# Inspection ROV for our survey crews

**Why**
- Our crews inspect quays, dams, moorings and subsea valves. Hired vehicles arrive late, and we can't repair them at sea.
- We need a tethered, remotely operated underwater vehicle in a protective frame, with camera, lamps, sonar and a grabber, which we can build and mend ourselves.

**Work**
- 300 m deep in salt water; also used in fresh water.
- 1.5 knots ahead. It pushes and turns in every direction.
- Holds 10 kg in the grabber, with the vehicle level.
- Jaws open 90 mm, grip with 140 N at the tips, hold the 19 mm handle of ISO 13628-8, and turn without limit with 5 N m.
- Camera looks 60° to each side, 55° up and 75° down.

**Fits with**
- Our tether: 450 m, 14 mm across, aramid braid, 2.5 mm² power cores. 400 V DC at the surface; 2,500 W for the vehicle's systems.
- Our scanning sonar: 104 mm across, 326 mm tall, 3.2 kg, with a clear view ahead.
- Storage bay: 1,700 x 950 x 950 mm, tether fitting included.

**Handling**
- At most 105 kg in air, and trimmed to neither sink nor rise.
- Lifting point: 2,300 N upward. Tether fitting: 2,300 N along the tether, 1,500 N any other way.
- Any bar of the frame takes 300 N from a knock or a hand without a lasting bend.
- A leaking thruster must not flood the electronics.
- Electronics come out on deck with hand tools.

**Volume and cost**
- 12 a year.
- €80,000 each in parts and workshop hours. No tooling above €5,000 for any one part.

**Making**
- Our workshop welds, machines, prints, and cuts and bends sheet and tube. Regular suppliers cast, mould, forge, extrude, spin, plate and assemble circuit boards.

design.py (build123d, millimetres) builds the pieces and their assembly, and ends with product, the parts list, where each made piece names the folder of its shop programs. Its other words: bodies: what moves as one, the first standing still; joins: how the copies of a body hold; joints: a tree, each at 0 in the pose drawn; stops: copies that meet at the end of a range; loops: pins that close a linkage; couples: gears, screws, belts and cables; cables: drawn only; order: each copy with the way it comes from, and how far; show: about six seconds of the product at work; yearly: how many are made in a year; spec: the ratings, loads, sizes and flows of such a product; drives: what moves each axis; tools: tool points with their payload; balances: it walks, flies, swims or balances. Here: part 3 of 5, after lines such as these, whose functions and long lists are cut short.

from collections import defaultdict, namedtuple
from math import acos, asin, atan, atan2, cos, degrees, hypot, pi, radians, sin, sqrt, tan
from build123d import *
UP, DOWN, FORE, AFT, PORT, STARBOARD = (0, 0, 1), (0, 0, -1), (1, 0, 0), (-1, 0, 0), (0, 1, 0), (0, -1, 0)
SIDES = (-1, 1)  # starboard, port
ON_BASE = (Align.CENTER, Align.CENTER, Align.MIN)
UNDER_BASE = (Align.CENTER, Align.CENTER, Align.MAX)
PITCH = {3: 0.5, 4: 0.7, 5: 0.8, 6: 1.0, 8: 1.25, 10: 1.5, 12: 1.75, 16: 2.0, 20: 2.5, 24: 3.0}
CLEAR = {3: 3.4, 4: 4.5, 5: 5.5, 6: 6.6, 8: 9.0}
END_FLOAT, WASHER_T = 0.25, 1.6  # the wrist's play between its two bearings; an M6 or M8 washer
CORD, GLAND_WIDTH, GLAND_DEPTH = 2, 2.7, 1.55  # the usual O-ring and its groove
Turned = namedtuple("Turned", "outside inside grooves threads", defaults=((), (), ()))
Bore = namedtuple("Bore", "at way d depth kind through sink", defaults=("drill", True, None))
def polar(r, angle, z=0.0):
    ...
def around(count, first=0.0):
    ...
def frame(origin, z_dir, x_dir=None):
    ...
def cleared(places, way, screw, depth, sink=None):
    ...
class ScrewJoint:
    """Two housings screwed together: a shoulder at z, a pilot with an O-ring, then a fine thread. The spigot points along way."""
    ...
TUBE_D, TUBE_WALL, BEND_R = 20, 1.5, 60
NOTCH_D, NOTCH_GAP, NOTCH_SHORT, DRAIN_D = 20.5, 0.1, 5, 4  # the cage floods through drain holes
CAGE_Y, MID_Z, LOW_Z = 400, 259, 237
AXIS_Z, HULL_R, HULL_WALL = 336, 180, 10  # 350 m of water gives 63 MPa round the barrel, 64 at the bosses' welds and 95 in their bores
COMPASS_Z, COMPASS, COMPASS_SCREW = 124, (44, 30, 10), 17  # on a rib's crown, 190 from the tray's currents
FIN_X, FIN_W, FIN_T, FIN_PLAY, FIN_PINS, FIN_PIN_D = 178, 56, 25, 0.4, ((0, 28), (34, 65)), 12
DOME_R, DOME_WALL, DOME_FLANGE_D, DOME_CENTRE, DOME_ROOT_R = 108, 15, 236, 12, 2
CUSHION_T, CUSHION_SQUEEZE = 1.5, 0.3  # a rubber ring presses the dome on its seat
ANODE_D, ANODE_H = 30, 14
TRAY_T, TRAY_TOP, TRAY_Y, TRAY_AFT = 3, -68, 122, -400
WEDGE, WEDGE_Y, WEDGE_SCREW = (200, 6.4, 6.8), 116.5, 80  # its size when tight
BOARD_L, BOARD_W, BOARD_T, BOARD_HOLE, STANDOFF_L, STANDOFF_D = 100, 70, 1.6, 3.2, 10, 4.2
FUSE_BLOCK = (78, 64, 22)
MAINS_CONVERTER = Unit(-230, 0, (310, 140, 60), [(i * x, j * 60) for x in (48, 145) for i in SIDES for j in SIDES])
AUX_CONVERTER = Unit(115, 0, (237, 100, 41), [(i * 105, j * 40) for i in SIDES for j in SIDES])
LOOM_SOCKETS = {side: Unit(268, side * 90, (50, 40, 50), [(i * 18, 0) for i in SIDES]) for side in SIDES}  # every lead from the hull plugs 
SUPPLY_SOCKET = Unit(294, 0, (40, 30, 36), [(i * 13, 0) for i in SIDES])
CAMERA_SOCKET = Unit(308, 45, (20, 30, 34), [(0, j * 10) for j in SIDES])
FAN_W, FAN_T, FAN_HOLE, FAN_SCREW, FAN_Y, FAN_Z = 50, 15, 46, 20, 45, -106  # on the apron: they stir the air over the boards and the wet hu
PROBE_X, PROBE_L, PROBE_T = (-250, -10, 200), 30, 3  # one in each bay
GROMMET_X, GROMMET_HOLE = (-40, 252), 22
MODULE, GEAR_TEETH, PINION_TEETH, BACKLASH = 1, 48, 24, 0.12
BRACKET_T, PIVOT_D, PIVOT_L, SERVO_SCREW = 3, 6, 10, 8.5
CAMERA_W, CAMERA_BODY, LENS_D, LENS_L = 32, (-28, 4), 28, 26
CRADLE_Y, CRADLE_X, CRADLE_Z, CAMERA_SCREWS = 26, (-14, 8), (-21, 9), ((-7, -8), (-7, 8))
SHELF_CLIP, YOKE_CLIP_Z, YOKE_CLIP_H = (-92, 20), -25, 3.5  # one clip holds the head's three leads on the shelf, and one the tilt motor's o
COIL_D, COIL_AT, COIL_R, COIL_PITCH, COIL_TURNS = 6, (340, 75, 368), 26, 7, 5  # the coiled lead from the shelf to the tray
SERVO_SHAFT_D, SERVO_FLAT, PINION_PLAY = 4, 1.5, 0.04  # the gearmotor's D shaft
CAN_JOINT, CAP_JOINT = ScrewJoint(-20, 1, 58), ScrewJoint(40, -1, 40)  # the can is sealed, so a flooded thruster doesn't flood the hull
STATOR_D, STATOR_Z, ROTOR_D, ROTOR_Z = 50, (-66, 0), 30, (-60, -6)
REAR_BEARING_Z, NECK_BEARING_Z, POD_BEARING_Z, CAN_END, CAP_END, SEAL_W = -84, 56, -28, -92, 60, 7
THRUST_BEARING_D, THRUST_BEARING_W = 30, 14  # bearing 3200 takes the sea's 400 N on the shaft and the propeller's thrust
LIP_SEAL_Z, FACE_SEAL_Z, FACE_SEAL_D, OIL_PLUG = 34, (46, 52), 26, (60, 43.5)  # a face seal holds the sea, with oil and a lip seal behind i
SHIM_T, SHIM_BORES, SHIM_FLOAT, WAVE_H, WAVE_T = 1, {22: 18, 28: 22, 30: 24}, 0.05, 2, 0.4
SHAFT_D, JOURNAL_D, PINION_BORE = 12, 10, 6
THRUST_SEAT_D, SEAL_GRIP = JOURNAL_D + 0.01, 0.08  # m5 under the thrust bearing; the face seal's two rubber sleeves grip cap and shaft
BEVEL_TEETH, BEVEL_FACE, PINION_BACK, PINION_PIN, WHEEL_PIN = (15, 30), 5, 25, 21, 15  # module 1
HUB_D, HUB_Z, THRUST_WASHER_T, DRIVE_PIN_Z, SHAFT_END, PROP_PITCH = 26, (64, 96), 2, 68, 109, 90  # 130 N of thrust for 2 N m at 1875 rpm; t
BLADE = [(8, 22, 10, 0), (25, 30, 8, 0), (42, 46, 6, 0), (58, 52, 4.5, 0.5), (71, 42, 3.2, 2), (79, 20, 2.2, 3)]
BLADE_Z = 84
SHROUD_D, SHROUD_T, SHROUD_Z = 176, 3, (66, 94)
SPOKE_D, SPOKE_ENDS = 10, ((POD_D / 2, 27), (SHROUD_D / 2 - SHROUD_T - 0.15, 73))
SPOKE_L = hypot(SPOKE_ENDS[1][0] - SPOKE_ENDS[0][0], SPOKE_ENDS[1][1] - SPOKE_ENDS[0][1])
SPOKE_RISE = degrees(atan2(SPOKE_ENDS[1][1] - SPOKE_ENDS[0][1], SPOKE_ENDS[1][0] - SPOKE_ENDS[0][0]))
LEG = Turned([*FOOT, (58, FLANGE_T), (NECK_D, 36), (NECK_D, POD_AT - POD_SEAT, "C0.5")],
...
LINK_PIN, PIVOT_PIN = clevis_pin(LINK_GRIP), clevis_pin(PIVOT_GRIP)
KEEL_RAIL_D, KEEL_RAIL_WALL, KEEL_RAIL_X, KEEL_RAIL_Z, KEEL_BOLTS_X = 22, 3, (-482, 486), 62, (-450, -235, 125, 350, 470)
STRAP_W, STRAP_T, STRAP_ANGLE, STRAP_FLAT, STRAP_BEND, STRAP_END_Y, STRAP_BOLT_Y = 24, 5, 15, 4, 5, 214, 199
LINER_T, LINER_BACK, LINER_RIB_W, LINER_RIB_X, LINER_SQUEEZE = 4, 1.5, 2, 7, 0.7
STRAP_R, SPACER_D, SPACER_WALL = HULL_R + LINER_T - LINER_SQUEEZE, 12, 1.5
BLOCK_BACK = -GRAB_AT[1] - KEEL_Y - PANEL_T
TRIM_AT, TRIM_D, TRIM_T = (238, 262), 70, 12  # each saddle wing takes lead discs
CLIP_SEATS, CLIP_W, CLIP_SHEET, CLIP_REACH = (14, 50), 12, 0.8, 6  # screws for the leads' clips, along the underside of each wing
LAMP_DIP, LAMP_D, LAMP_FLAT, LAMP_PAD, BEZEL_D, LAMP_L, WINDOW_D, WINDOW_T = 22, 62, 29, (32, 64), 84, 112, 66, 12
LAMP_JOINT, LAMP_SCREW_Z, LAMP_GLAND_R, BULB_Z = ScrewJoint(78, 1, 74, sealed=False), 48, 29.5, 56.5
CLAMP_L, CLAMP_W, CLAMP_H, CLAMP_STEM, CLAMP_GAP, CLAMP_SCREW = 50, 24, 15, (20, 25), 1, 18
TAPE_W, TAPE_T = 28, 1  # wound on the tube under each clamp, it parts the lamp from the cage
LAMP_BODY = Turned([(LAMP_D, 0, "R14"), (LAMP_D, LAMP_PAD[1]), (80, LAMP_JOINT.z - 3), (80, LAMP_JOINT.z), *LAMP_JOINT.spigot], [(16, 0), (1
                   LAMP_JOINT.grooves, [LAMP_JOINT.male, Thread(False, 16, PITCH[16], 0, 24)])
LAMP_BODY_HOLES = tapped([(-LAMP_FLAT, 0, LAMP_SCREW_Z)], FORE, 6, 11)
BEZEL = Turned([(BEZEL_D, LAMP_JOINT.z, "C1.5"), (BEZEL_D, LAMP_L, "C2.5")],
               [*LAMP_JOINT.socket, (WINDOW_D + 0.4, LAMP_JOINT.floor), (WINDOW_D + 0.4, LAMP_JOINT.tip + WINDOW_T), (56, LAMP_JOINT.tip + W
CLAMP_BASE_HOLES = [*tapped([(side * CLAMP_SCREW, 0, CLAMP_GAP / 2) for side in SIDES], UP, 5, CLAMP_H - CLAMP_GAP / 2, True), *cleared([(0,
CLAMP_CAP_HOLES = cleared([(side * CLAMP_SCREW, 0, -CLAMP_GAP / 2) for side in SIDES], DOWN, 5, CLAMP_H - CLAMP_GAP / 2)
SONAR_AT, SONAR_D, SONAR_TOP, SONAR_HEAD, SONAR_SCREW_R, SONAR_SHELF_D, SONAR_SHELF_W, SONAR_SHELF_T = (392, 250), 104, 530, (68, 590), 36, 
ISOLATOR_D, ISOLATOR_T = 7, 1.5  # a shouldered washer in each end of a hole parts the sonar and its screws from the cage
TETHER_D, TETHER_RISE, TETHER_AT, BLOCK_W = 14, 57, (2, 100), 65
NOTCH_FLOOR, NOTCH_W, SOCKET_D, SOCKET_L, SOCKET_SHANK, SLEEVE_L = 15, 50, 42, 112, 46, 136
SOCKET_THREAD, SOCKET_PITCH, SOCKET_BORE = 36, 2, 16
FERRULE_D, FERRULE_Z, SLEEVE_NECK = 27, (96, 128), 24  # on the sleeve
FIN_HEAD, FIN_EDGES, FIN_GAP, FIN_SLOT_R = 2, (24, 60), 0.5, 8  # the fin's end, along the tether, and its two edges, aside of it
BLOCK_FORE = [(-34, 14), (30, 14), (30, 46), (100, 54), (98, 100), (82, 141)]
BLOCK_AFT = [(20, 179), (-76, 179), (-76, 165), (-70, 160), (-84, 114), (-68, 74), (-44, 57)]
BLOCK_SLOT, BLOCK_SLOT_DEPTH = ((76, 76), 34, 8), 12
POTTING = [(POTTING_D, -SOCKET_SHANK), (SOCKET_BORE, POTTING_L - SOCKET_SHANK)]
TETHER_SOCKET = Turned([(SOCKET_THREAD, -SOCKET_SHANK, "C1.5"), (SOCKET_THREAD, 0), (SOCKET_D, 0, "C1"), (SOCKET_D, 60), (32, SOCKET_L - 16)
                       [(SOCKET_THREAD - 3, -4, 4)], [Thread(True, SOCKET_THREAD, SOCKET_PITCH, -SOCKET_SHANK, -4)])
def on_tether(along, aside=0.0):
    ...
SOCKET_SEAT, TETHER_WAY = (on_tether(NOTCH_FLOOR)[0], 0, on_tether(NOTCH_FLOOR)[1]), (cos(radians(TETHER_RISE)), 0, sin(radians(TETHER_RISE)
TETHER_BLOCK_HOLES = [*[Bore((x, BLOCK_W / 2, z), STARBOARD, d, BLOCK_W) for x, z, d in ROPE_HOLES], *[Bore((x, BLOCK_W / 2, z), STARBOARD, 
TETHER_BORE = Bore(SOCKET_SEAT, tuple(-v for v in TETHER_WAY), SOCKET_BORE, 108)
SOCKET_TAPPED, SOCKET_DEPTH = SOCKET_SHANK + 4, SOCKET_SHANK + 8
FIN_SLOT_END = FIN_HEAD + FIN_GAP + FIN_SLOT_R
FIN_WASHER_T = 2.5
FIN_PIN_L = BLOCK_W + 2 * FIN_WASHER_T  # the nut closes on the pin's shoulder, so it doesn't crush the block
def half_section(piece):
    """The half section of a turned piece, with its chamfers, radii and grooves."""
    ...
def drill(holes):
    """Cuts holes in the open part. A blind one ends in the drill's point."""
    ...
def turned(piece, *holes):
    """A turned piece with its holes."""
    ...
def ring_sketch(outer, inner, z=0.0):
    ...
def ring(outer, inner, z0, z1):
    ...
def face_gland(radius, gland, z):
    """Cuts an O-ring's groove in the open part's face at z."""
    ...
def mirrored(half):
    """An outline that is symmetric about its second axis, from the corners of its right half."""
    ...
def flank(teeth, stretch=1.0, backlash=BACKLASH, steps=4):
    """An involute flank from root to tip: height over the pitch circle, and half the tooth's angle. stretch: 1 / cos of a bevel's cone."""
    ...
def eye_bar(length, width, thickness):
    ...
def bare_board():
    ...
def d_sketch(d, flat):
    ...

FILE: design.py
def make_sway_shaft():
    return turned(SWAY_SHAFT, SWAY_SHAFT_HOLES)


def make_thrust_collar():
    return turned(THRUST_COLLAR, THRUST_COLLAR_HOLES)


def make_shroud():
    return ring(SHROUD_D, SHROUD_D - 2 * SHROUD_T, 0, SHROUD_Z[1] - SHROUD_Z[0])


def make_spoke():
    with BuildPart() as part:
        with BuildSketch(Plane.YZ.offset(-SPOKE_D)):
            Circle(SPOKE_D / 2)
        extrude(amount=SPOKE_L + 2 * SPOKE_D)
        mitre = (cos(radians(SPOKE_RISE)), 0, -sin(radians(SPOKE_RISE)))
        split(bisect_by=Plane((0, 0, 0), z_dir=mitre), keep=Keep.TOP)
        split(bisect_by=Plane((SPOKE_L, 0, 0), z_dir=mitre), keep=Keep.BOTTOM)
    return part.part


def propeller(hand):
    with BuildPart() as blade:
        for r, chord, thickness, rake in BLADE:
            with BuildSketch(Plane.YZ.offset(r)):
                with Locations((0, BLADE_Z + rake)):
                    SlotOverall(chord, thickness, rotation=hand * degrees(atan(PROP_PITCH / (2 * pi * r))))
        loft()
    with BuildPart() as part:
        revolve(half_section(Turned([(HUB_D, HUB_Z[0], "C1"), (HUB_D, HUB_Z[1], "C2.5")])), Axis.Z)
        with PolarLocations(0, 3, 75):
            add(blade.part)
        with Locations((0, 0, HUB_Z[0])):
            Cylinder(JOURNAL_D / 2 + 0.1, HUB_Z[1] - HUB_Z[0], align=ON_BASE, mode=Mode.SUBTRACT)
            Box(3.2, 21, DRIVE_PIN_Z + 1.7 - HUB_Z[0], align=ON_BASE, mode=Mode.SUBTRACT)
    return part.part


def make_right_propeller():
    return propeller(1)


def make_left_propeller():
    return propeller(-1)


# ======================================================================== grabber


def make_front_housing():
    return turned(FRONT_HOUSING, FRONT_HOUSING_HOLES, PLUG_HOLES, GRABBER_ANODE_SEAT, FRONT_SPANNER_HOLES)


def make_grabber_body():
    return turned(GRABBER_BODY, GRABBER_BODY_HOLES)


def make_motor_tube():
    return turned(MOTOR_TUBE, MOTOR_TUBE_HOLES, REAR_FLANGE_HOLES)


def make_junction_can():
    return turned(JUNCTION_CAN, JUNCTION_CAN_HOLES)


def make_junction_cap():
    return turned(JUNCTION_CAP, JUNCTION_CAP_HOLES)


def make_jaw_head():
    with BuildPart() as part:
        revolve(half_section(JAW_HEAD), Axis.Z)
        with Locations((0, 0, CLEVIS_Z[0])):
            Box(HEAD_D + 2, SLOT_W, HEAD_D, align=ON_BASE, mode=Mode.SUBTRACT)
            with Locations(*[(0, side * (CLEVIS_W + HEAD_D) / 2, 4) for side in SIDES]):
                Box(HEAD_D, HEAD_D, HEAD_D, align=ON_BASE, mode=Mode.SUBTRACT)
        with Locations(frame((0, -SPINDLE_D / 2, HUB_SCREW_Z), PORT)):
            Cylinder(HUB_SEAT_D / 2, HUB_SEAT_DEPTH, align=ON_BASE, mode=Mode.SUBTRACT)
        drill(JAW_HEAD_HOLES)
    return part.part


def make_wrist_sleeve():
    return turned(WRIST_SLEEVE)

def make_rod_liner():
    with BuildPart() as part:
        revolve(half_section(ROD_LINER), Axis.Z)
        with Locations(*[(0, 0, z) for z in ROD_GLANDS]):
            Cylinder(ROD_GLAND_D / 2, GLAND_WIDTH, align=ON_BASE, mode=Mode.SUBTRACT)
    return part.part


def make_carrier():
    return turned(CARRIER, CARRIER_HOLES, CARRIER_SIDE_HOLES)


def make_motor_spacer():
    return turned(MOTOR_SPACER, MOTOR_SPACER_HOLES, MOTOR_SPACER_SIDE_HOLES)


KEY_SLOT = (STUB_Z + 20, 4.5)  # where the slot's round end lies, and its floor
KEY_SLOT_W = KEY_W + 0.1  # the motor's key and the slip ring's slide in
KEY_FLARE = ((3.5, -2), (0, 5))  # a cut each side of the slot's mouth leads the key in: y, and z from the stub's end


def make_drive_cup():
    with BuildPart() as part:
        revolve(half_section(DRIVE_CUP), Axis.Z)
        with BuildSketch(Plane.YZ.offset(KEY_SLOT[1])):
            with Locations((0, STUB_Z)):
                SlotCenterToCenter(2 * (KEY_SLOT[0] - STUB_Z), KEY_SLOT_W, rotation=90)
                for side in SIDES:
                    mouth, end = (Vector(side * y, z) for y, z in KEY_FLARE)
                    SlotCenterPoint((mouth + end) / 2, end, KEY_W)
        extrude(amount=10, mode=Mode.SUBTRACT)
        drill(DRIVE_CUP_HOLES + DRIVE_CUP_LEAD_HOLES)
    return part.part


def make_coupling():
    return turned(COUPLING, COUPLING_HOLES)


def make_seal_backing():
    return turned(SEAL_BACKING)


def make_nut_cup():
    with BuildPart() as part:
        revolve(half_section(NUT_CUP), Axis.Z)
        with BuildSketch(Plane.YZ.offset(KEYWAY_FLOOR)):
            with Locations((0, NUT_CUP_END)):
                SlotCenterToCenter(2 * (NUT_CUP_END - KEYWAY_END), KEY_W, rotation=90)
        extrude(amount=5, mode=Mode.SUBTRACT)
    return part.part


def make_push_rod():
    with BuildPart() as part:
        revolve(half_section(PUSH_ROD), Axis.Z)
        drill(PUSH_ROD_HOLES)
        with Locations((0, 0, CROSSHEAD_Z[0])):
            Box(ROD_D, *ROD_SLOT, align=UNDER_BASE, mode=Mode.SUBTRACT)
    return part.part


def crosshead_sketch():
    with BuildSketch(Plane.XZ) as sketch:
        with Locations((0, CROSSHEAD_Z[0])):
            Rectangle(2 * CROSSHEAD_X, CROSSHEAD_Z[1] - CROSSHEAD_Z[0], align=(Align.CENTER, Align.MIN))
        fillet(sketch.vertices(), 5)
    return sketch.sketch


def make_crosshead():
    with BuildPart() as part:
        extrude(crosshead_sketch(), FINGER_T / 2, both=True)
        drill(CROSSHEAD_HOLES + CROSSHEAD_SEAT)
    return part.part


def finger_sketch():
    (x, z), (pin_x, pin_z) = FINGER_PIVOT, FINGER_PIN
    back = [(x - 9, z - 9), (x + 9, z - 9), (x + 7, pin_z), (22, FINGER_TIP - 54), (7, FINGER_TIP)]
    teeth = [(0.1 + 1.5 * (k % 2), FINGER_TIP - 4 * k) for k in range(7)]
    lip = VEE_DEPTH * tan(radians(VEE_ANGLE / 2))
    vee = [(THROAT_X, VEE_Z + lip), (THROAT_X + VEE_DEPTH, VEE_Z), (THROAT_X, VEE_Z - lip)]
    throat = [(THROAT_X, FINGER_TIP - 42), *vee, (THROAT_X, JAW_FROM + 12), (pin_x - 8, pin_z - 6), (x - 9, pin_z - 14)]
    with BuildSketch(Plane.XZ) as sketch:
        Polygon(*back, *teeth, *throat, align=None)
        for corner, radius in ((back[0], 8), (back[1], 8), (back[3], 30), (back[4], 4), (throat[0], 10), (throat[-2], 6), (throat[-1], 6), *[(root, 4.5) for root in (*teeth[1::2], vee[1])]):
            fillet(sketch.vertices().sort_by_distance((*corner, 0))[0], radius)
    return sketch.sketch


def make_finger():
    with BuildPart() as part:
        extrude(finger_sketch(), JAW_W / 2, both=True)
        with Locations(*[(0, side * (FINGER_T + JAW_W) / 2, JAW_FROM) for side in SIDES]):
            Box(2 * HEAD_D, JAW_W, JAW_FROM, align=UNDER_BASE, mode=Mode.SUBTRACT)
        for floor, start, end in JAW_GROOVES:
            with BuildSketch(Plane.YZ.offset(floor)):
                with Locations(*[(y, (start + end) / 2) for y in JAW_GROOVES_Y]):
                    SlotCenterToCenter(end - start, JAW_GROOVE_W, rotation=90)
            extrude(amount=-floor, mode=Mode.SUBTRACT)
        drill(FINGER_HOLES)
    return part.part


def make_link():
    with BuildPart() as part:
        add(eye_bar(LINK_L, 12.5, LINK_T))
        drill(LINK_HOLES)
    return part.part


def make_link_pin():
    return turned(LINK_PIN)


def make_pivot_pin():
    return turned(PIVOT_PIN)


# ======================================================================== lamps and tether


def make_lamp_body():
    with BuildPart() as part:
        revolve(half_section(LAMP_BODY), Axis.Z)
        face_gland(LAMP_GLAND_R, (GLAND_DEPTH, GLAND_WIDTH), LAMP_JOINT.tip)
        with Locations((-LAMP_FLAT, 0, LAMP_PAD[0])):
            Box(10, LAMP_D, LAMP_PAD[1] - LAMP_PAD[0] - 1, align=(Align.MAX, Align.CENTER, Align.MIN), mode=Mode.SUBTRACT)
        drill(LAMP_BODY_HOLES)
    return part.part


def make_lamp_bezel():
    return turned(BEZEL)


def clamp_sketch(half):
    with BuildSketch(Plane.XZ) as sketch:
        Polygon(*mirrored(half), align=None)
        fillet([v for v in sketch.vertices() if abs(abs(v.Y) - CLAMP_H) < 0.1], 3.5)
        Circle(TUBE_D / 2 + TAPE_T, mode=Mode.SUBTRACT)
    return sketch.sketch


CLAMP_BASE = [(CLAMP_L / 2, CLAMP_GAP / 2), (CLAMP_L / 2, CLAMP_H), (CLAMP_STEM[0] / 2, CLAMP_H), (CLAMP_STEM[0] / 2, CLAMP_STEM[1])]
CLAMP_CAP = [(CLAMP_L / 2, -CLAMP_H), (CLAMP_L / 2, -CLAMP_GAP / 2)]


def make_clamp_base():
    with BuildPart() as part:
        extrude(clamp_sketch(CLAMP_BASE), CLAMP_W / 2, both=True)
        drill(CLAMP_BASE_HOLES)
    return part.part


def make_clamp_cap():
    with BuildPart() as part:
        extrude(clamp_sketch(CLAMP_CAP), CLAMP_W / 2, both=True)
        drill(CLAMP_CAP_HOLES)
    return part.part


def tether_block_sketch():
    notch = [on_tether(73, NOTCH_W / 2), on_tether(NOTCH_FLOOR, NOTCH_W / 2 + 4), on_tether(NOTCH_FLOOR, -NOTCH_W / 2 - 4)]
    with BuildSketch(Plane.XZ) as sketch:
        Polygon(*BLOCK_FORE, *notch, *BLOCK_AFT, align=None)
        for corner, radius in (*[(c, 8.5) for c in (*notch[1:], BLOCK_FORE[2], BLOCK_AFT[3], BLOCK_AFT[-1])], *[(c, 6) for c in (BLOCK_FORE[3], BLOCK_FORE[5], notch[0], *BLOCK_AFT[:2])], *[(c, 40) for c in (BLOCK_FORE[4], *BLOCK_AFT[4:6])]):
            fillet(sketch.vertices().sort_by_distance((*corner, 0))[0], radius)
    return sketch.sketch


def make_tether_block():
    with BuildPart() as part:
        extrude(tether_block_sketch(), BLOCK_W / 2, both=True)
        with BuildSketch(Plane.XZ.offset(BLOCK_W / 2)):
            with Locations(BLOCK_SLOT[0]):
                SlotOverall(*BLOCK_SLOT[1:])
        extrude(amount=-BLOCK_SLOT_DEPTH, mode=Mode.SUBTRACT)
        x, z = on_tether(FIN_SLOT_END, FIN_EDGES[0] - FIN_GAP)
        with BuildSketch(Plane((x, 0, z), x_dir=TETHER_WAY, z_dir=Vector(PORT).cross(Vector(TETHER_WAY)))):
            RectangleRounded(3 * FIN_W, FIN_T + FIN_PLAY, FIN_SLOT_R, align=(Align.MAX, Align.CENTER))
        extrude(amount=2 * FIN_W, mode=Mode.SUBTRACT)
        with Locations(frame(SOCKET_SEAT, TETHER_WAY)):
            Cylinder(SOCKET_THREAD / 2, SOCKET_TAPPED, align=UNDER_BASE, mode=Mode.SUBTRACT)
            Cylinder((SOCKET_THREAD - SOCKET_PITCH) / 2, SOCKET_DEPTH, align=UNDER_BASE, mode=Mode.SUBTRACT)
        drill([*TETHER_BLOCK_HOLES, TETHER_BORE])
    return part.part


def make_tether_socket():
    return turned(TETHER_SOCKET)


# ======================================================================== bought parts, modelled simply

SCREW_HEADS = {"ISO4762": {3: (5.5, 3), 4: (7, 4), 5: (8.5, 5), 6: (10, 6), 8: (13, 8)}, "ISO7380": {3: (5.7, 1.65), 4: (7.6, 2.2), 6: (10.5, 3.3), 8: (14, 4.4)}, "ISO10642": {3: (6.72, 1.86), 5: (11.2, 3.1)}}
HEX_KEYS = {"ISO4762": {3: 2.5, 4: 3, 5: 4, 6: 5, 8: 6}, "ISO7380": {3: 2, 4: 2.5, 6: 4, 8: 5}, "ISO10642": {3: 2, 5: 3}, "ISO4026": {4: 2, 6: 3}}
LOCK_NUTS = {3: (5.5, 2.4, 4), 4: (7, 3.2, 5), 5: (8, 4.7, 6.3), 6: (10, 5.2, 7), 8: (13, 6.8, 9.2), 10: (16, 8.4, 11.4)}  # across flats, height of the hexagon, height in all
BEARINGS = {"6900": (10, 22, 6), "6001": (12, 28, 8), "6005": (25, 47, 12), "3200": (10, 30, 14)}
CONNECTOR_L, BOOT_L, SENSOR_L, LUG_SHEET, LUG_REACH = 58, 86, 40, 0.8, 16
BULB_D, BULB_L, SPRING_T = 50, 37.9, 0.5


def hexagon(across, z0, z1, mode=Mode.ADD):
    with BuildSketch(Plane.XY.offset(z0)) as sketch:
        RegularPolygon(across / 2, 6, major_radius=False)
    extrude(sketch.sketch, z1 - z0, mode=mode)


def screw(standard, d, length):
    tip = (d, -length, f"C{min(0.12 * d, 0.6):.2f}")
    wide, high = SCREW_HEADS.get(standard, {}).get(d, (d, 0))
    outside, top, socket = {"ISO4762": ([tip, (d, 0), (wide, 0), (wide, high, f"C{high / 12:.2f}")], high, 0.55 * high),
                            "ISO7380": ([tip, (d, 0), (wide, 0), (wide, 0.15 * high), (0.9 * wide, 0.4 * high), (0.7 * wide, 0.78 * high), (0.48 * wide, high)], high, 0.6 * high),
                            "ISO10642": ([tip, (d, -high), (wide, 0)], 0, 0.6 * high),
                            "ISO4026": ([tip, (d, 0)], 0, d / 2)}[standard]
    with BuildPart() as part:
        revolve(half_section(Turned(outside)), Axis.Z)
        hexagon(HEX_KEYS[standard][d], top - socket, top, Mode.SUBTRACT)
    return part.part


def lock_nut(d):
    across, body, high = LOCK_NUTS[d]
    with BuildPart() as part:
        hexagon(across, 0, body)
        revolve(half_section(Turned([(0.94 * across, body), (0.94 * across, high, "C0.8")])), Axis.Z)
        Cylinder(d / 2, high, align=ON_BASE, mode=Mode.SUBTRACT)
    return part.part


def spring_pin(d, length):
    """Drawn as fitted: free, it is 0.2 larger."""
    return turned(Turned([(d, 0, "C0.3"), (d, length, "C0.3")]))


def o_ring(bore, cord):
    with BuildPart() as part:
        Torus((bore + cord) / 2, cord / 2)
    return part.part


def bearing_ring(size, inner):
    d, outer, width = BEARINGS[size]
    race = d + 0.32 * (outer - d)
    if inner:
        return turned(Turned([(race, 0), (race, width)], [(d, 0, "C0.3"), (d, width, "C0.3")]))
    return turned(Turned([(outer, 0, "C0.3"), (outer, width, "C0.3")], [(race + 0.6, 0), (race + 0.6, width)]))


def lip_seal(d, outer):
    return turned(Turned([(outer, 0, "C0.5"), (outer, SEAL_W), (outer - 3, SEAL_W), (outer - 3, 2), (d + 3, 2), (d + 3, SEAL_W - 1)], [(d + 1.5, 0), (d - 0.3, SEAL_W - 2.5), (d + 1, SEAL_W - 1)]))


def bulb_spring():
    """A curved washer between the bulb's rim and the window, drawn 0.2 higher than it sits."""
    rise = LAMP_JOINT.tip - BULB_Z - BULB_L - SPRING_T + 0.2
    with BuildPart() as part:
        with BuildSketch(Plane.XZ):
            with BuildLine():
                under = ThreePointArc((-BULB_D / 2, 0), (0, rise), (BULB_D / 2, 0))
                over = ThreePointArc((-BULB_D / 2, SPRING_T), (0, rise + SPRING_T), (BULB_D / 2, SPRING_T))
                for end in (0, 1):
                    Line(under @ end, over @ end)
            make_face()
        extrude(amount=BULB_D, both=True)
        extrude(ring_sketch(BULB_D - 0.2, BULB_D - 6, -1), rise + 2, mode=Mode.INTERSECT)
    return part.part


def wave_spring():
    """Three waves, drawn 0.2 higher than it sits; it clings in its bore."""
    rise = WAVE_H - WAVE_T + 0.2
    with BuildPart() as part:
        rims = [Edge.make_spline([polar(d / 2, a, rise * (1 + cos(radians(3 * a))) / 2) for a in around(24)], periodic=True) for d in (SHIM_BORES[THRUST_BEARING_D] + 0.5, THRUST_BEARING_D + 0.04)]
        extrude(Face.make_surface_from_curves(*rims), WAVE_T, dir=UP)
    return part.part


def e_clip():
    with BuildPart() as part:
        extrude(ring_sketch(11, 5), CLIP_T)
        Box(6, 4.1, CLIP_T, align=(Align.MIN, Align.CENTER, Align.MIN), mode=Mode.SUBTRACT)
    return part.part


def hexagon_fitting(piece, across, z0, z1):
    with BuildPart() as part:
        revolve(half_section(piece), Axis.Z)
        hexagon(across, z0, z1)
    return part.part


def bevel_gear(teeth, mate, hub, bore, pin, first):
    """A straight bevel gear with its cone's apex at the origin; hub: its corners (diameter, z) behind the teeth; pin: z and diameter."""
    cone, far = atan(teeth / mate), MODULE * hypot(teeth, mate) / 2
    on_cone = lambda t, h, y=0.0: Vector(t * sin(cone) + h * t / far * cos(cone), y * t / far, t * cos(cone) - h * t / far * sin(cone))
    stretch, side = 1 / cos(cone), flank(teeth, 1 / cos(cone), 0.2, 2)
    virtual = MODULE * teeth * stretch / 2
    side = [((virtual + h) * cos(radians(a / stretch)) - virtual, (virtual + h) * sin(radians(a / stretch))) for h, a in [(-1.6 * MODULE, side[0][1]), *side[1:]]]
    section = [*[(h, -y) for h, y in side], *reversed(side)]
    tooth = Solid.make_loft([Wire.make_polygon([on_cone(t, h, y) for h, y in section]) for t in (far - BEVEL_FACE, far)], ruled=True)
    toe, heel = on_cone(far - BEVEL_FACE - 0.3, -1.25 * MODULE), on_cone(far + 0.3, -1.25 * MODULE)
    with BuildPart() as part:
        revolve(half_section(Turned([(2 * toe.X, toe.Z), (2 * heel.X, heel.Z), (2 * heel.X, hub[0][1]), *hub], [(bore, toe.Z), (bore, hub[-1][1])])), Axis.Z)
        with PolarLocations(0, teeth, first):
            add(tooth)
        drill([cross_hole(pin[0], 2 * heel.X, pin[1])])
    return part.part


def servo_case():
    with BuildPart() as part:
        revolve(half_section(Turned([(24, -40, "C1"), (24, -20), (25, -20), (25, 0), (7, 0), (7, 2.5)], [(0, -40), (0, -6), (4.1, -6), (4.1, 2.5)])), Axis.Z)
        drill([Bore((0, side * SERVO_SCREW, 0), DOWN, 3, 5) for side in SIDES])
    return part.part


def servo_shaft():
    with BuildPart() as part:
        extrude(d_sketch(SERVO_SHAFT_D, SERVO_FLAT), 9)
        revolve(half_section(Turned([(SERVO_SHAFT_D, -5.9), (SERVO_SHAFT_D, 3.5)])), Axis.Z)
    return part.part


def wrist_motor_case():
    face = WEB_Z[0]
    return turned(Turned([(40, face - 130, "C2"), (40, face - 62), (42, face - 62), (42, face), (27.95, face), (27.95, face + 2)], [(0, face - 130), (0, face - 10), (12.1, face - 10), (12.1, face + 2)]),
                  [Bore(polar(WRIST_SCREW_R, a, face), DOWN, 4, 9) for a in around(4, 45)])


def wrist_motor_shaft():
    with BuildPart() as part:
        revolve(half_section(Turned([(11.98, WEB_Z[0] - 9.9), (11.98, STUB_Z + 20, "C0.5")])), Axis.Z)
        with Locations((5, 0, STUB_Z + 8)):
            Box(2.5, KEY_W - 0.04, 11, align=(Align.MIN, Align.CENTER, Align.MIN))
    return part.part


def slip_ring_stator():
    with BuildPart() as part:
        extrude(ring_sketch(56, 34.4, SLIP_RING_Z[0]), SLIP_RING_Z[1] - SLIP_RING_Z[0])
        with Locations((WEB_LEAD_R, 0, 0)):
            add(turned(Turned([(SPOUT_D, WEB_Z[0] + 1, "C1"), (SPOUT_D, SLIP_RING_Z[0])])))
    return part.part


def slip_ring_rotor():
    with BuildPart() as part:
        extrude(ring_sketch(34, 20.1, SLIP_RING_Z[0] + 0.5), SLIP_RING_Z[1] - SLIP_RING_Z[0] + 3)
        with Locations((8, 0, SLIP_RING_Z[0] + 1)):
            Box(4, KEY_W - 0.04, 10, align=(Align.MIN, Align.CENTER, Align.MIN))
    return part.part


def grip_motor_case():
    face, back = SPACER_END, CUP_MOUTH - 118
    return turned(Turned([(35, back, "C2"), (35, CUP_MOUTH - 45), (36, CUP_MOUTH - 45), (36, CUP_MOUTH - 2), (37.95, CUP_MOUTH - 2), (37.95, CUP_MOUTH), (CARRIER_D, CUP_MOUTH), (CARRIER_D, face), (25.95, face), (25.95, face + 2)],
                         [(0, back), (0, face - 10), (10.1, face - 10), (10.1, face + 2)]), cleared([polar(CARRIER_SCREW_R, a, face) for a in around(4, 45)], DOWN, 4, MOTOR_FLANGE_T))


def grip_motor_shaft():
    with BuildPart() as part:
        revolve(half_section(Turned([(9.98, SPACER_END - 9.9), (9.98, LEAD_SCREW_Z[0] - 1, "C0.5")])), Axis.Z)
        with Locations((4, 0, COUPLING_END + 1)):
            Box(2, 10, 20, align=(Align.MIN, Align.CENTER, Align.MIN), mode=Mode.SUBTRACT)
    return part.part


def lead_screw():
    z = SCREW_BEARING_Z[1]
    return turned(Turned([(10, LEAD_SCREW_Z[0], "C0.5"), (10, z), (15, z), (15, z + 4), (12, z + 4), (12, LEAD_SCREW_Z[1], "C1")]), [cross_hole(COUPLING_PIN_Z, 10, 4)])


def band(d):
    """A worm-drive band round the grabber and the back of its bed."""
    back = BLOCK_BACK - BLOCK_GROOVE
    with BuildPart() as part:
        with BuildSketch(Plane.YZ) as sketch:
            for more, mode in ((BAND_T, Mode.ADD), (0, Mode.SUBTRACT)):
                with BuildSketch(mode=mode) as loop:
                    Circle(d / 2 + more)
                    Rectangle(back + more, d + 2 * more, align=(Align.MIN, Align.CENTER))
                    fillet(loop.vertices().group_by(Axis.X)[-1], 2 + more)
        extrude(amount=BAND_W / 2, both=True)
        with Locations((0, -4, d / 2 + 0.4)):
            Box(BAND_W, 22, 9, align=ON_BASE)
    return part.part


def block(size, holes):
    with BuildPart() as part:
        Box(*size, align=UNDER_BASE)
        chamfer(part.edges().filter_by(Axis.Z), 2)
        drill(holes)
    return part.part


def connector(d):
    return hexagon_fitting(Turned([(d, -22, "C1"), (d, 0), (d + 4, 0), (d + 4, 14), (d + 9, 14), (d + 9, 36), (d + 4, 38), (d - 1, CONNECTOR_L)]), d + 6, 0, 9)


INLET_HOLES = cleared([polar(INLET_SCREW_R, a, INLET_T) for a in around(4, 45)], DOWN, 4, INLET_T)


def grabber_inlet():
    spigot = INLET_BORE - ScrewJoint.PLAY
    return turned(Turned([(spigot, -12, "C1"), (spigot, 0), (INLET_D, 0), (INLET_D, INLET_T, "C1"), (22, INLET_T), (22, 14), (26, 14), (26, 36), (22, 38), (17, CONNECTOR_L)]), INLET_HOLES)


def fuse_block():
    with BuildPart() as part:
        add(bare_board())
        with Locations((0, 0, BOARD_T)):
            Box(*FUSE_BLOCK, align=ON_BASE)
    return part.part


def tube_plug(d, wall, drain=0):
    """Drawn free, so it lies a little into the tube."""
    shank = d - 2 * wall + 0.5
    return turned(Turned([(shank, -10, "C1"), (shank, 0), (d, 0), (d, 3, "R2")], [(shank - 4, -10), (shank - 4, 0), (drain, 0), (drain, 3)]))


def strap_liner():
    """Drawn free, so it lies a little into the hull."""
    with BuildPart() as part:
        with BuildSketch(Plane.XY):
            with Locations((0, STRAP_R)):
                Rectangle(STRAP_W, LINER_BACK, align=(Align.CENTER, Align.MAX))
                with GridLocations(2 * LINER_RIB_X, 0, 2, 1):
                    Rectangle(LINER_RIB_W, LINER_T, align=(Align.CENTER, Align.MAX))
        revolve(axis=Axis.X, revolution_arc=180 - 2 * STRAP_ANGLE)
    return Rot(STRAP_ANGLE, 0, 0) * part.part


def clip_loop(d):
    """The middle of a cable clip's loop, from its screw."""
    return (CLIP_REACH + d / 2 + CLIP_SHEET, 0, d / 2 + CLIP_SHEET + 0.1)


def cable_clip(d):
    x, _, z = clip_loop(d)
    with BuildPart() as part:
        with BuildSketch(Plane.XZ):
            with Locations((-CLIP_REACH, 0)):
                Rectangle(x + CLIP_REACH, 2 * CLIP_SHEET, align=Align.MIN)
            with Locations((x, z)):
                Circle(d / 2 + CLIP_SHEET)
                Circle(d / 2, mode=Mode.SUBTRACT)
        extrude(amount=CLIP_W / 2, both=True)
        drill(cleared([(0, 0, 0)], UP, 5, 2 * CLIP_SHEET))
    return part.part


def lead_clip():
    with BuildPart() as part:
        Box(12, 12, 1, align=ON_BASE)
        with Locations(frame((0, 0, YOKE_CLIP_H), FORE)):
            add(ring(6, 4, -4, 4))
    return part.part


def earth_lug():
    with BuildPart() as part:
        extrude(ring_sketch(8, 4.3), LUG_SHEET)
        with Locations((3, 0, 0)):
            Box(6, 4, LUG_SHEET, align=(Align.MIN, Align.CENTER, Align.MIN))
        with Locations((8, 0, 0)):
            Box(LUG_REACH - 8, 4, 4, align=(Align.MIN, Align.CENTER, Align.MIN))
    return part.part


def fan():
    with BuildPart() as part:
        with BuildSketch():
            RectangleRounded(FAN_W, FAN_W, 4)
            Circle(FAN_HOLE / 2, mode=Mode.SUBTRACT)
            with GridLocations(2 * FAN_SCREW, 2 * FAN_SCREW, 2, 2):
                Circle(CLEAR[3] / 2, mode=Mode.SUBTRACT)
            Circle(12)
            with PolarLocations(17, 7):
                Rectangle(13, 2.5, rotation=15)
        extrude(amount=FAN_T)
    return part.part


def leak_probe(bore, t):
    """Lies on the floor of a bore; drawn about its axis."""
    with BuildPart() as part:
        extrude(ring_sketch(bore - 0.1, bore - 0.1 - 2 * t), PROBE_L / 2, both=True)
        Box(bore, 16, PROBE_L, align=(Align.MAX, Align.CENTER, Align.CENTER), mode=Mode.INTERSECT)
    return part.part


def camera():
    with BuildPart() as part:
        with Locations((CAMERA_BODY[0], 0, 0)):
            Box(CAMERA_BODY[1] - CAMERA_BODY[0], CAMERA_W, CAMERA_W, align=(Align.MIN, Align.CENTER, Align.CENTER))
        with Locations(frame((CAMERA_BODY[1], 0, 0), FORE)):
            add(turned(Turned([(LENS_D - 3, 0), (LENS_D - 3, 6), (LENS_D, 6), (LENS_D, LENS_L, "C1")], [(0, 0), (0, LENS_L - 2), (LENS_D - 6, LENS_L - 3), (LENS_D - 5, LENS_L)])))
        drill([Bore((x, y, -CAMERA_W / 2), UP, 3, 5) for x, y in CAMERA_SCREWS])
    return part.part


SONAR_FOOT = MID_Z + SONAR_SHELF_T / 2 + ISOLATOR_T


def sonar_body():
    high = SONAR_TOP - SONAR_FOOT
    return turned(Turned([(18, -40, "C2"), (18, -12), (24, -12), (24, 0), (SONAR_D, 0, "C2"), (SONAR_D, high, "R8")]), [Bore(polar(SONAR_SCREW_R, a), UP, 5, 11) for a in around(4, 45)])


def sonar_head():
    d, high = SONAR_HEAD[0], SONAR_HEAD[1] - SONAR_TOP
    return turned(Turned([(d - 10, 0), (d - 10, 10), (d, 12), (d, high - 12, "R4"), (d - 18, high - 10), (d - 18, high, "R4")], grooves=[(d - 6, 28, 4)]))


# ======================================================================== parts list

ALU, SHEET_ALU, STEEL, SHAFT_STEEL, ACETAL = "aluminium 6061-T6", "aluminium 5052-H32", "stainless steel 316", "alloy steel 42CrMo4", "acetal (POM)"
YELLOW, BLACK, GREY, BRIGHT, PALE = "#f5b324 paint", "#15171b anodised", "#55585e anodised", "stainless steel", "#bdb8a8 anodised"
PIECES, SHAPES, PLACES = {}, {}, defaultdict(list)


def folder(name):
    return name.lower().replace(" ", "_")


def threads(piece):
    return [{"male": t.male, "d": t.d, "pitch": t.pitch, "from": [0, 0, t.start], "to": [0, 0, t.end]} for t in piece.threads]


def tapped_list(d, places, way, depth, pitch=None):
    return [{"male": False, "d": d, "pitch": pitch or PITCH[d], "from": list(at), "to": list(Vector(at) + Vector(way) * depth)} for at in places]


def stud(d, start, end):
    return [{"male": True, "d": d, "pitch": PITCH[d], "from": [0, 0, start], "to": [0, 0, end]}]


def made(material, finish, *names, **more):
    for name in names:
        PIECES[name] = {"folder": folder(name), "material": material, "finish": finish, **more}
        SHAPES[name] = globals()["make_" + folder(name)]


def bought(name, sold_as, shape, **more):
    PIECES[name], SHAPES[name] = {"bought": sold_as, **more}, shape
    return name


made(STEEL, BRIGHT, "Skid half", "Lower rail", "Strut", "Port rail", "Starboard rail", "Hoop", "Top rail", "Stern rail", "Ridge tube", "Bow hoop", "Lamp stub", "Lower tab", "Upper tab",
     "Cross bar", "Sonar shelf", "Keel stay", "Guard ring", "Guard rod", "Propeller shaft", "Sway shaft", "Thrust collar",
     "Coupling", "Nut cup", "Push rod", "Link", "Link pin", "Pivot pin", "Tether socket", "Strap spacer")
made(STEEL, YELLOW, "Hull strap")
made(SHAFT_STEEL, "steel", "Motor shaft")
# 6061-T6 keeps 110 MPa of yield in and beside a weld, and the hull is sized to that
made(ALU, YELLOW, "Barrel", "End shell", "Rib", "Heat rail", "Lifting lug", "Tether fin", "Joint ring", "Nose collar", "Nose pad", "End ring", "Thruster boss", "Sensor boss")
made(ALU, YELLOW, "Lamp body", "Lamp bezel")
made(ALU, "anodised aluminium", "Nose ring", "Keel rail")
made(ALU, GREY, "Rear closure")
made(ALU, BLACK, "Thruster leg", "Thruster cone", "Thruster pod", "Motor can", "Seal cap", "Spoke", "Front housing", "Grabber body", "Motor tube", "Jaw head", "Finger", "Clamp base", "Clamp cap", "Camera cradle")
made(ALU, PALE, "Junction can", "Junction cap")
made(ALU, "aluminium", "Carrier", "Motor spacer", "Drive cup", "Seal backing")
made(SHEET_ALU, BLACK, "Shroud", "Camera shelf", "Camera yoke")
made(SHEET_ALU, "aluminium", "Tray")
made("phosphor bronze", "bronze", "Crosshead")
made("brass C360", "brass", "Camera gear", "Camera pinion")
made("PA12", "#1b1c20 plastic", "Right propeller", "Left propeller")
made("HDPE", "#e6b12e plastic", "Keel panel")
made(ACETAL, "#8d8880 plastic", "Saddle")
made(ACETAL, "black plastic", "Grabber bed", "Junction bed")
made(ACETAL, "#f4f3ea plastic", "Tether block")
made("acrylic", "clear", "Dome")
made("FR4", "green", "Driver board", "Control board")
made(ALU, YELLOW, "Fore barrel", "Tether pad", "Hull key")
made(STEEL, BRIGHT, "Wrist sleeve")
made("phosphor bronze", "bronze", "Rod liner")

for name, piece in {"Thruster leg": LEG, "Thruster cone": CONE, "Thruster pod": POD, "Motor can": MOTOR_CAN, "Seal cap": SEAL_CAP, "Front housing": FRONT_HOUSING, "Grabber body": GRABBER_BODY,
                    "Motor tube": MOTOR_TUBE, "Junction can": JUNCTION_CAN, "Junction cap": JUNCTION_CAP, "Nut cup": NUT_CUP, "Push rod": PUSH_ROD, "Lamp body": LAMP_BODY, "Lamp bezel": BEZEL,
                    "Tether socket": TETHER_SOCKET}.items():
    PIECES[name]["threads"] = threads(piece)
PIECES["Push rod"]["threads"] += tapped_list(6, [PUSH_ROD_HOLES[0].at], DOWN, PUSH_ROD_HOLES[0].depth)
PIECES["Tether block"]["threads"] = tapped_list(SOCKET_THREAD, [SOCKET_SEAT], TETHER_BORE.way, SOCKET_TAPPED, SOCKET_PITCH)

MOTOR = "frameless brushless motor 50 x 66 with Hall sensors, 48 V 450 W 3750 rpm"
BEVELS = "hardened bevel gear pair, module 1, 15 and 30 teeth"
SERVO = "servo gearmotor 25 mm, 200:1, with potentiometer, 12 V 3 W"
WRIST_MOTOR = "DC servo gearmotor 42 mm, 230:1, with absolute multi-turn encoder, 24 V 30 W"
GRIP_MOTOR = "DC servo gearmotor 36 mm, 51:1, flange mount, with absolute multi-turn encoder, 24 V 40 W"
LEAD_SCREW = "lead screw Tr12 x 3 with machined end and bronze nut"
SLIP_RING = "through-bore slip ring 20 x 56, 6 ways, 5 A, with set screws and plugs"
FACE_SEAL = "balanced mechanical face seal 12 x 26, silicon carbide on silicon carbide, in rubber sleeves, 50 bar"
SONAR = "scanning sonar 675 kHz, 24 V 15 W, 500 m"
bought("Stator", MOTOR, lambda: turned(Turned([(STATOR_D - 0.04, STATOR_Z[0]), (STATOR_D - 0.04, ROTOR_Z[1]), (STATOR_D - 3, ROTOR_Z[1]), (STATOR_D - 3, STATOR_Z[1], "R2")],
                                             [(ROTOR_D + 3, STATOR_Z[0]), (ROTOR_D + 1, ROTOR_Z[0]), (ROTOR_D + 1, ROTOR_Z[1]), (ROTOR_D + 3, STATOR_Z[1])])), material="copper", finish="copper", grams=570)
bought("Rotor", MOTOR, lambda: ring(ROTOR_D, SHAFT_D + 0.04, *ROTOR_Z), material="steel", finish="blackened steel", grams=200)
bought("Bevel pinion", BEVELS, lambda: bevel_gear(*BEVEL_TEETH, [(12, 17.5), (12, PINION_BACK, "C0.5")], PINION_BORE, (PINION_PIN, 2), 0), material="steel", finish="blackened steel", grams=10)
bought("Bevel wheel", BEVELS, lambda: bevel_gear(*BEVEL_TEETH[::-1], [(20, 11), (20, CAP_JOINT.tip - 1), (16, CAP_JOINT.tip - 1), (16, CAP_JOINT.tip)], SHAFT_D, (WHEEL_PIN, 3), 180 / BEVEL_TEETH[1]),
       material="steel", finish="blackened steel", grams=34)
bought("Shaft seal", "high-pressure lip seal 12 x 22 x 7 NBR, 50 bar", lambda: lip_seal(SHAFT_D, 22), material="rubber NBR", finish="black rubber", grams=4)
for d, bore in SHIM_BORES.items():
    bought(f"Shim pack {d}", f"laminated shim ring {bore} x {d} x 1.5, steel, peeled in leaves of 0.05", lambda d=d, bore=bore: ring(d - 0.1, bore, 0, SHIM_T), material="steel", finish="steel", grams=round(0.006 * (d * d - bore * bore), 1))
bought("Wave spring", "wave spring washer, clinging in a 30 mm bearing bore, 0.4 thick, 3.2 high, 90 N at 2", wave_spring, material="spring steel", finish="blackened steel", grams=0.7, flexible=True)
bought("Face seal seat", FACE_SEAL, lambda: turned(Turned([(FACE_SEAL_D + SEAL_GRIP, FACE_SEAL_Z[0], "C0.5"), (FACE_SEAL_D + SEAL_GRIP, FACE_SEAL_Z[1])], [(13, z) for z in FACE_SEAL_Z])), material="ceramic", finish="#2b2d30 plastic", grams=7)
bought("Face seal head", FACE_SEAL, lambda: turned(Turned([(18, FACE_SEAL_Z[1]), (18, FACE_SEAL_Z[1] + 2), (24, FACE_SEAL_Z[1] + 2), (24, HUB_Z[0] - THRUST_WASHER_T, "C0.5")],
                                                         [(SHAFT_D - SEAL_GRIP, FACE_SEAL_Z[1]), (SHAFT_D - SEAL_GRIP, HUB_Z[0] - THRUST_WASHER_T)])), material=STEEL, finish=BRIGHT, grams=14)
bought("Penetrator", "potted cable penetrator M10 with O-ring, 100 bar", lambda: hexagon_fitting(Turned([(10, -PENETRATOR_SHANK, "C0.8"), (10, 0), (12, 0), (12, PENETRATOR_L, "C1")]), 13, 0, 6),
       material="aluminium", finish="aluminium", grams=6, threads=stud(10, 0, -PENETRATOR_SHANK))
bought("Wrist seal", "high-pressure lip seal 30 x 47 x 7 NBR, 50 bar", lambda: lip_seal(WRIST_TRACK_D, 47), material="rubber NBR", finish="black rubber", grams=14)
bought("Servo case", SERVO, servo_case, material="steel", finish="zinc steel", grams=85, threads=tapped_list(3, [(0, side * SERVO_SCREW, 0) for side in SIDES], DOWN, 5))
bought("Servo shaft", SERVO, servo_shaft, material="steel", finish="steel", grams=1.5)
bought("Pivot screw", "shoulder screw ISO 7379 6 x 10, M5", lambda: hexagon_socket(Turned([(5, -PIVOT_L - 9.5, "C0.5"), (5, -PIVOT_L), (PIVOT_D - 0.04, -PIVOT_L), (PIVOT_D - 0.04, 0), (10, 0), (10, 4.5, "C0.4")]), 3),
       material=STEEL, finish=BRIGHT, grams=6, threads=stud(5, -PIVOT_L, -PIVOT_L - 9.5))
bought("Camera", "colour video camera 12 V 2 W with C-mount lens 8 mm f/1.4", camera, material="aluminium", finish=BLACK, grams=140, threads=tapped_list(3, [(x, y, -CAMERA_W / 2) for x, y in CAMERA_SCREWS], UP, 5))
bought("Wrist motor", WRIST_MOTOR, wrist_motor_case, material="steel", finish="zinc steel", grams=780, threads=tapped_list(4, [polar(WRIST_SCREW_R, a, WEB_Z[0]) for a in around(4, 45)], DOWN, 9))
bought("Wrist motor shaft", WRIST_MOTOR, wrist_motor_shaft, material="steel", finish="steel", grams=40)
bought("Grip motor", GRIP_MOTOR, grip_motor_case, material="steel", finish="zinc steel", grams=560)
bought("Grip motor shaft", GRIP_MOTOR, grip_motor_shaft, material="steel", finish="steel", grams=20)
bought("Slip ring stator", SLIP_RING, slip_ring_stator, material="aluminium", finish="aluminium", grams=90)
bought("Slip ring rotor", SLIP_RING, slip_ring_rotor, material="brass", finish="brass", grams=50)
bought("Lead screw", LEAD_SCREW, lead_screw, material="steel", finish="steel", grams=55)
bought("Lead nut", LEAD_SCREW, lambda: turned(Turned([(NUT_CUP_D, NUT_Z[0] - 8, "C0.5"), (NUT_CUP_D, NUT_Z[0]), (NUT_THREAD, NUT_Z[0]), (NUT_THREAD, NUT_Z[1] - 4, "C0.5")], [(12.2, NUT_Z[0] - 8), (12.2, NUT_Z[1] - 4)])),
       material="phosphor bronze", finish="bronze", grams=50, threads=stud(NUT_THREAD, NUT_Z[0], NUT_Z[1] - 4))
bought("Dog screw", "dog-point set screw ISO 4028 M6 x 10", lambda: hexagon_socket(Turned([(KEY_W - 0.1, -10, "C0.3"), (KEY_W - 0.1, -7), (6, -7), (6, 0)]), 3), material=STEEL, finish=BRIGHT, grams=1.4, threads=stud(6, 0, -7))
bought("Grabber band", "worm-drive hose clamp 14 mm, A4, 110 to 130", lambda: band(BODY_D), material=STEEL, finish=BRIGHT, grams=45, flexible=True)
bought("Junction band", "worm-drive hose clamp 14 mm, A4, 80 to 100", lambda: band(CAN_D), material=STEEL, finish=BRIGHT, grams=38, flexible=True)
CONNECTOR_KINDS = {12: ("Lamp outlet", "2 pins 10 A", 35), 16: ("Connector", "4 pins 3 A", 55), 20: ("Grabber connector", "16 pins 5 A", 85), 24: ("Tether connector", "3 pins 600 V 15 A and 3 pairs", 120)}
for d, (name, pins, grams) in CONNECTOR_KINDS.items():
    bought(name, f"keyed wet-mate bulkhead connector M{d} with O-ring and moulded plug, anodised aluminium, {pins}, 700 m", lambda d=d: connector(d), material="aluminium", finish="black rubber", grams=grams, threads=stud(d, 0, -22))
bought("Grabber inlet", "keyed wet-mate flanged connector with O-ring and moulded plug, anodised aluminium, 16 pins 5 A, 700 m", grabber_inlet, material="aluminium", finish="black rubber", grams=85)
bought("Lamp connector", "wet-mate bulkhead connector M16 with O-ring and moulded boot, anodised aluminium, 2 pins 10 A",
       lambda: hexagon_fitting(Turned([(16, -20, "C1"), (16, 0), (20, 0), (20, 10), (28, 10), (28, 42), (19, 46), (14, BOOT_L)]), 22, 0, 8), material="aluminium", finish="#3a3734 plastic", grams=65, threads=stud(16, 0, -20))
bought("Depth sensor", "bulkhead depth sensor 0 to 60 bar, M12 with O-ring, 24 V", lambda: hexagon_fitting(Turned([(12, -24, "C1"), (12, 0), (26, 0), (26, 8), (32, 8), (32, SENSOR_L - 8, "R5")]), 27, 0, 8),
       material=STEEL, finish="#6f6a68 paint", grams=140, threads=stud(12, 0, -24))
bought("Vacuum plug", "vacuum test port M12 with O-ring and red cap", lambda: turned(Turned([(12, -16, "C1"), (12, 0), (30, 0), (30, 4), (44, 4), (44, 18, "R6")])), material=ACETAL, finish="#d8401f plastic", grams=45, threads=stud(12, 0, -16))
bought("Bonded seal", "bonded sealing washer M8, A4 and NBR", lambda: ring(14, 8.4, 0, 1), material=STEEL, finish=BRIGHT, grams=0.7)
bought("Cage end cap", f"soft push-in plug with drain hole for {TUBE_D} mm tube", lambda: tube_plug(TUBE_D, TUBE_WALL, DRAIN_D), material="TPE", finish="#a9abad plastic", grams=2)
bought("Rail end cap", f"soft push-in plug for {KEEL_RAIL_D} mm tube", lambda: tube_plug(KEEL_RAIL_D, KEEL_RAIL_WALL), material="TPE", finish="#a9abad plastic", grams=2)
for d in (COIL_D, 8, TETHER_D):
    bought(f"Cable clip {d}", f"P-clip for {d} mm cable, A4, 12 wide, M5 eye", lambda d=d: cable_clip(d), material=STEEL, finish=BRIGHT, grams=d / 2)
bought("Earth lug", "toothed ring terminal M4 for 2.5 mm2", earth_lug, material="copper", finish="zinc steel", grams=1)
bought("Lead clip", "self-adhesive clip for 4 mm cable, nylon", lead_clip, material="PA6", finish="black plastic", grams=0.3)
bought("Fan", "axial fan 50 x 15, 24 V 2 W", fan, material="PBT-GF30", finish="black plastic", grams=28)
bought("Leak probe", "self-adhesive leak probe, two electrodes", lambda: leak_probe(2 * (HULL_R - HULL_WALL), PROBE_T), material="PET", finish="white plastic", grams=2)
bought("Grabber probe", "thin self-adhesive leak probe, two electrodes", lambda: leak_probe(MOTOR_TUBE_BORE, GRAB_PROBE_T), material="PET", finish="white plastic", grams=1)
bought("Anode", "zinc disc anode 30 x 14", lambda: ring(ANODE_D, CLEAR[6], 0, ANODE_H), material="zinc", finish="zinc", grams=67)
bought("Isolating washer", "insulating shoulder washer M5, nylon, 12 x 7 x 1.5", lambda: turned(Turned([(ISOLATOR_D - 0.1, -3.5), (ISOLATOR_D - 0.1, 0), (12, 0), (12, ISOLATOR_T)], [(5.2, -3.5), (5.2, ISOLATOR_T)])),
       material="PA6", finish="white plastic", grams=0.2)
bought("Isolating tape", "self-adhesive polyurethane isolating tape 28 wide, wound 1 thick", lambda: ring(TUBE_D + 2 * TAPE_T, TUBE_D, -TAPE_W / 2, TAPE_W / 2), material="TPU", finish="black plastic", grams=2)
bought("Trim weight", "coated lead trim disc 70 x 12", lambda: ring(TRIM_D, CLEAR[8], 0, TRIM_T), material="lead", finish="#6b6e73 paint", grams=515)
bought("Window", "toughened borosilicate disc 66 x 12", lambda: turned(Turned([(WINDOW_D, 0, "C0.5"), (WINDOW_D, WINDOW_T, "C0.5")])), material="glass", finish="clear", grams=92)
bought("Bulb", "halogen reflector bulb MR16 24 V 100 W with ceramic holder", lambda: turned(Turned([(19.9, -8), (19.9, 4), (40, 18), (BULB_D, 34), (BULB_D, BULB_L)], [(0, -8), (0, 8), (16, 8), (36, 20), (46, BULB_L)])), material="glass", finish="chrome", grams=45)
bought("Bulb spring", "curved spring washer 50 x 44 x 0.5, 4 high, Inconel X-750", bulb_spring, material="stainless spring steel 301", finish=BRIGHT, grams=1.7, flexible=True)
bought("Sonar body", SONAR, sonar_body, material="aluminium", finish=YELLOW, grams=2900, threads=tapped_list(5, [polar(SONAR_SCREW_R, a) for a in around(4, 45)], UP, 11))
bought("Sonar head", SONAR, sonar_head, material="PVC", finish="#24262a plastic", grams=250)
bought("Tether sleeve", "moulded bend restrictor for 14 mm cable", lambda: turned(Turned([(38, 0, "C1"), (38, 60), (30, 84), (SLEEVE_NECK, 92), (SLEEVE_NECK, SLEEVE_L, "C3")],
                                                                                      [(25.6, 0), (25.6, 16), (TETHER_D + 1, 16), (TETHER_D + 1, SLEEVE_L)])), material="rubber CR", finish="black rubber", grams=100)
bought("Sleeve ferrule", "crimp ferrule for 24 mm hose, 32 long, A4", lambda: ring(FERRULE_D, SLEEVE_NECK - 0.2, *FERRULE_Z), material=STEEL, finish=BRIGHT, grams=32)
bought("Potting cone", "two-part epoxy socketing resin", lambda: turned(Turned(POTTING, [(TETHER_D, z) for _, z in POTTING])), material="resin", finish="#7a6a45 plastic", grams=17)
bought("Fin pin", "shoulder screw ISO 7379 12 x 70, M10, A4", lambda: hexagon_socket(Turned([(10, -FIN_PIN_L - 16, "C1"), (10, -FIN_PIN_L), (FIN_PIN_D - 0.04, -FIN_PIN_L, "C0.3"), (FIN_PIN_D - 0.04, 0), (18, 0), (18, 9, "C0.8")]), 6),
       material=STEEL, finish=BRIGHT, grams=90, threads=stud(10, -FIN_PIN_L, -FIN_PIN_L - 16))
for name, sold_as, unit, grams in (("Mains converter", "conduction-cooled isolated converter, 250 to 420 V DC to 48 V 2500 W, 96 % efficient, fused, with thermal cut-out", MAINS_CONVERTER, 3500),
                                   ("Aux converter", "DC converter 48 V to 24 V 600 W", AUX_CONVERTER, 1450),
                                   ("Loom connector", "modular connector with coding pins and locking plug, 12 contacts 16 A and 40 contacts 5 A", LOOM_SOCKETS[1], 130),
                                   ("Supply connector", "touch-proof connector with locking plug, 2 poles and earth, 600 V 16 A", SUPPLY_SOCKET, 50),
                                   ("Camera connector", "keyed connector with latching plug, 15 contacts 2 A", CAMERA_SOCKET, 25)):
    bought(name, sold_as, lambda unit=unit: block(unit.size, [Bore((x, y, 0), DOWN, 4, 7) for x, y in unit.screws]), material="aluminium", finish="aluminium", grams=grams,
           threads=tapped_list(4, [(x, y, 0) for x, y in unit.screws], DOWN, 7))
bought("Fuse block", "split-bus blade fuse block 58 V, 8 and 4 ways, with return bars and cover", fuse_block, material="PC", finish="black plastic", grams=210)
bought("Wedge lock", "five-part wedge lock 6.4 x 200, tightened from its end", lambda: block(WEDGE, [Bore((end * WEDGE_SCREW, 0, 0), DOWN, 3, 4.5) for end in SIDES]),
       material="aluminium", finish=BLACK, grams=25, threads=tapped_list(3, [(end * WEDGE_SCREW, 0, 0) for end in SIDES], DOWN, 4.5))
bought("Compass", "attitude and heading unit with rate gyros, accelerometers and compass, I2C, 3.3 V", lambda: block(COMPASS, cleared([(side * COMPASS_SCREW, 0, 0) for side in SIDES], DOWN, 3, COMPASS[2])),
       material="ABS", finish="black plastic", grams=20)
bought("Strap liner", "self-adhesive ribbed strip 24 x 4, solid neoprene, 40 Shore A", strap_liner, material="rubber CR", finish="black rubber", grams=29)
bought("Dome cushion", "self-adhesive neoprene gasket 236 x 221 x 1.5", lambda: ring(DOME_FLANGE_D, 2 * (DOME_R + DOME_ROOT_R) + 1, 0, CUSHION_T), material="rubber CR", finish="black rubber", grams=11)
bought("Grommet", "rubber grommet 16 x 22", lambda: turned(Turned([(24, -TRAY_T - 2, "C0.8"), (24, -TRAY_T), (26, -TRAY_T + 1), (26, 2)], [(17, -TRAY_T - 2), (17, 2)], [(GROMMET_HOLE, -TRAY_T, TRAY_T)])), material="rubber CR", finish="black rubber", grams=2)
bought("Standoff", f"STANDOFF M3x{STANDOFF_L}", lambda: ring(STANDOFF_D, 3, 0, STANDOFF_L))
for d, bore, thick in ((6, 6.4, WASHER_T), (8, 8.4, WASHER_T), (10, 10.5, THRUST_WASHER_T), (12, 13, FIN_WASHER_T)):
    bought(f"Washer M{d}", f"ISO7089 M{d}", lambda d=d, bore=bore, thick=thick: ring(2 * d, bore, 0, thick), material=STEEL, finish=BRIGHT)
bought("Clip", "DIN6799 5", e_clip, material=STEEL, finish=BRIGHT)


def hexagon_socket(piece, across):
    top = piece.outside[-1][1]
    with BuildPart() as part:
        revolve(half_section(piece), Axis.Z)
        hexagon(across, top - 2.5, top, Mode.SUBTRACT)
    return part.part


# ======================================================================== assembly: places, joins and steps
# Screws in metal, set screws and screwed housings go in with medium thread locker, which also parts A4 from aluminium. Bevel gears and lead screw are greased.
# Anodes, earth lugs and the flanges of thrusters sit on bare metal instead, and their screws go in with conductive paste, so that the zinc guards them all.
# The tabs' bolts bond the two halves of the cage, which its own anodes guard; lamps and sonar are insulated from it.

HERE, FLIP = Location(), Rot(180, 0, 0)
BODIES, JOINS, JOINTS, COUPLES, LOOPS, DRIVES, GROUPS, CABLES = defaultdict(list, vehicle=[]), [], [], [], [], [], [], []


def point(at, *local):
    return [round(v, 3) for v in (at * Pos(*local)).position]


def direction(at, way):
    return [round(v, 5) for v in ((at * Pos(*way)).position - at.position).normalized()]


def place(name, at, body="vehicle"):
    """Adds a copy to a body and gives its name."""
    PLACES[name].append(at)
    BODIES[body].append(copy := f"{name}-{len(PLACES[name])}")
    return copy


def join(how, first, *others):
    JOINS.extend([first, other, how] for other in others)


def put(copies, way=None, travel=0, at=HERE, **more):
    """A step of the order: the copies come from "way", taken in the frame "at"."""
    step = {"put": [copies] if isinstance(copies, str) else list(copies), **more}
    return {**step, "from": direction(at, way), "travel": travel} if way else step


def group(name, *steps):
    GROUPS.append({"group": name, "steps": list(steps)})
    return "@" + name


def hinge(name, on, at, way=UP, **more):
    JOINTS.append({"name": name, "type": "hinge", "on": on, "moves": name, "at": point(at, 0, 0, 0), "axis": direction(at, way), **more})


def fit_screw(standard, d, length, at, body="vehicle"):
    """An A4 stainless screw whose head looks along the z of "at"."""
    kind = {"ISO4762": "Cap screw", "ISO7380": "Button screw", "ISO10642": "Countersunk screw", "ISO4026": "Set screw"}[standard]
    return place(bought(f"{kind} M{d}x{length}", f"{standard} M{d}x{length}", lambda: screw(standard, d, length), material=STEEL, finish=BRIGHT), at, body)


def seat(hole):
    """Where the head of a screw in that hole bears."""
    return frame(hole.at, -Vector(hole.way)) * Pos(0, 0, -(hole.sink[1] if hole.sink else 0))


def screws_in(standard, d, length, at, holes, body="vehicle", reach=5):
    """The step that puts screws into a row of parallel holes."""
    return put([fit_screw(standard, d, length, at * seat(hole), body) for hole in holes], UP, length + reach, at * seat(holes[0]))


def washered(standard, d, length, places):
    """Two steps for a row of parallel screws that bear on plastic or lead: the washers, then the screws."""
    return [put([place(f"Washer M{d}", at) for at in places], UP, 5, places[0]), put([fit_screw(standard, d, length, at * Pos(0, 0, WASHER_T)) for at in places], UP, length + 5, places[0])]


def fit_nut(d, at, body="vehicle"):
    return place(bought(f"Lock nut M{d}", f"ISO10511 M{d}", lambda: lock_nut(d), material=STEEL, finish=BRIGHT), at, body)
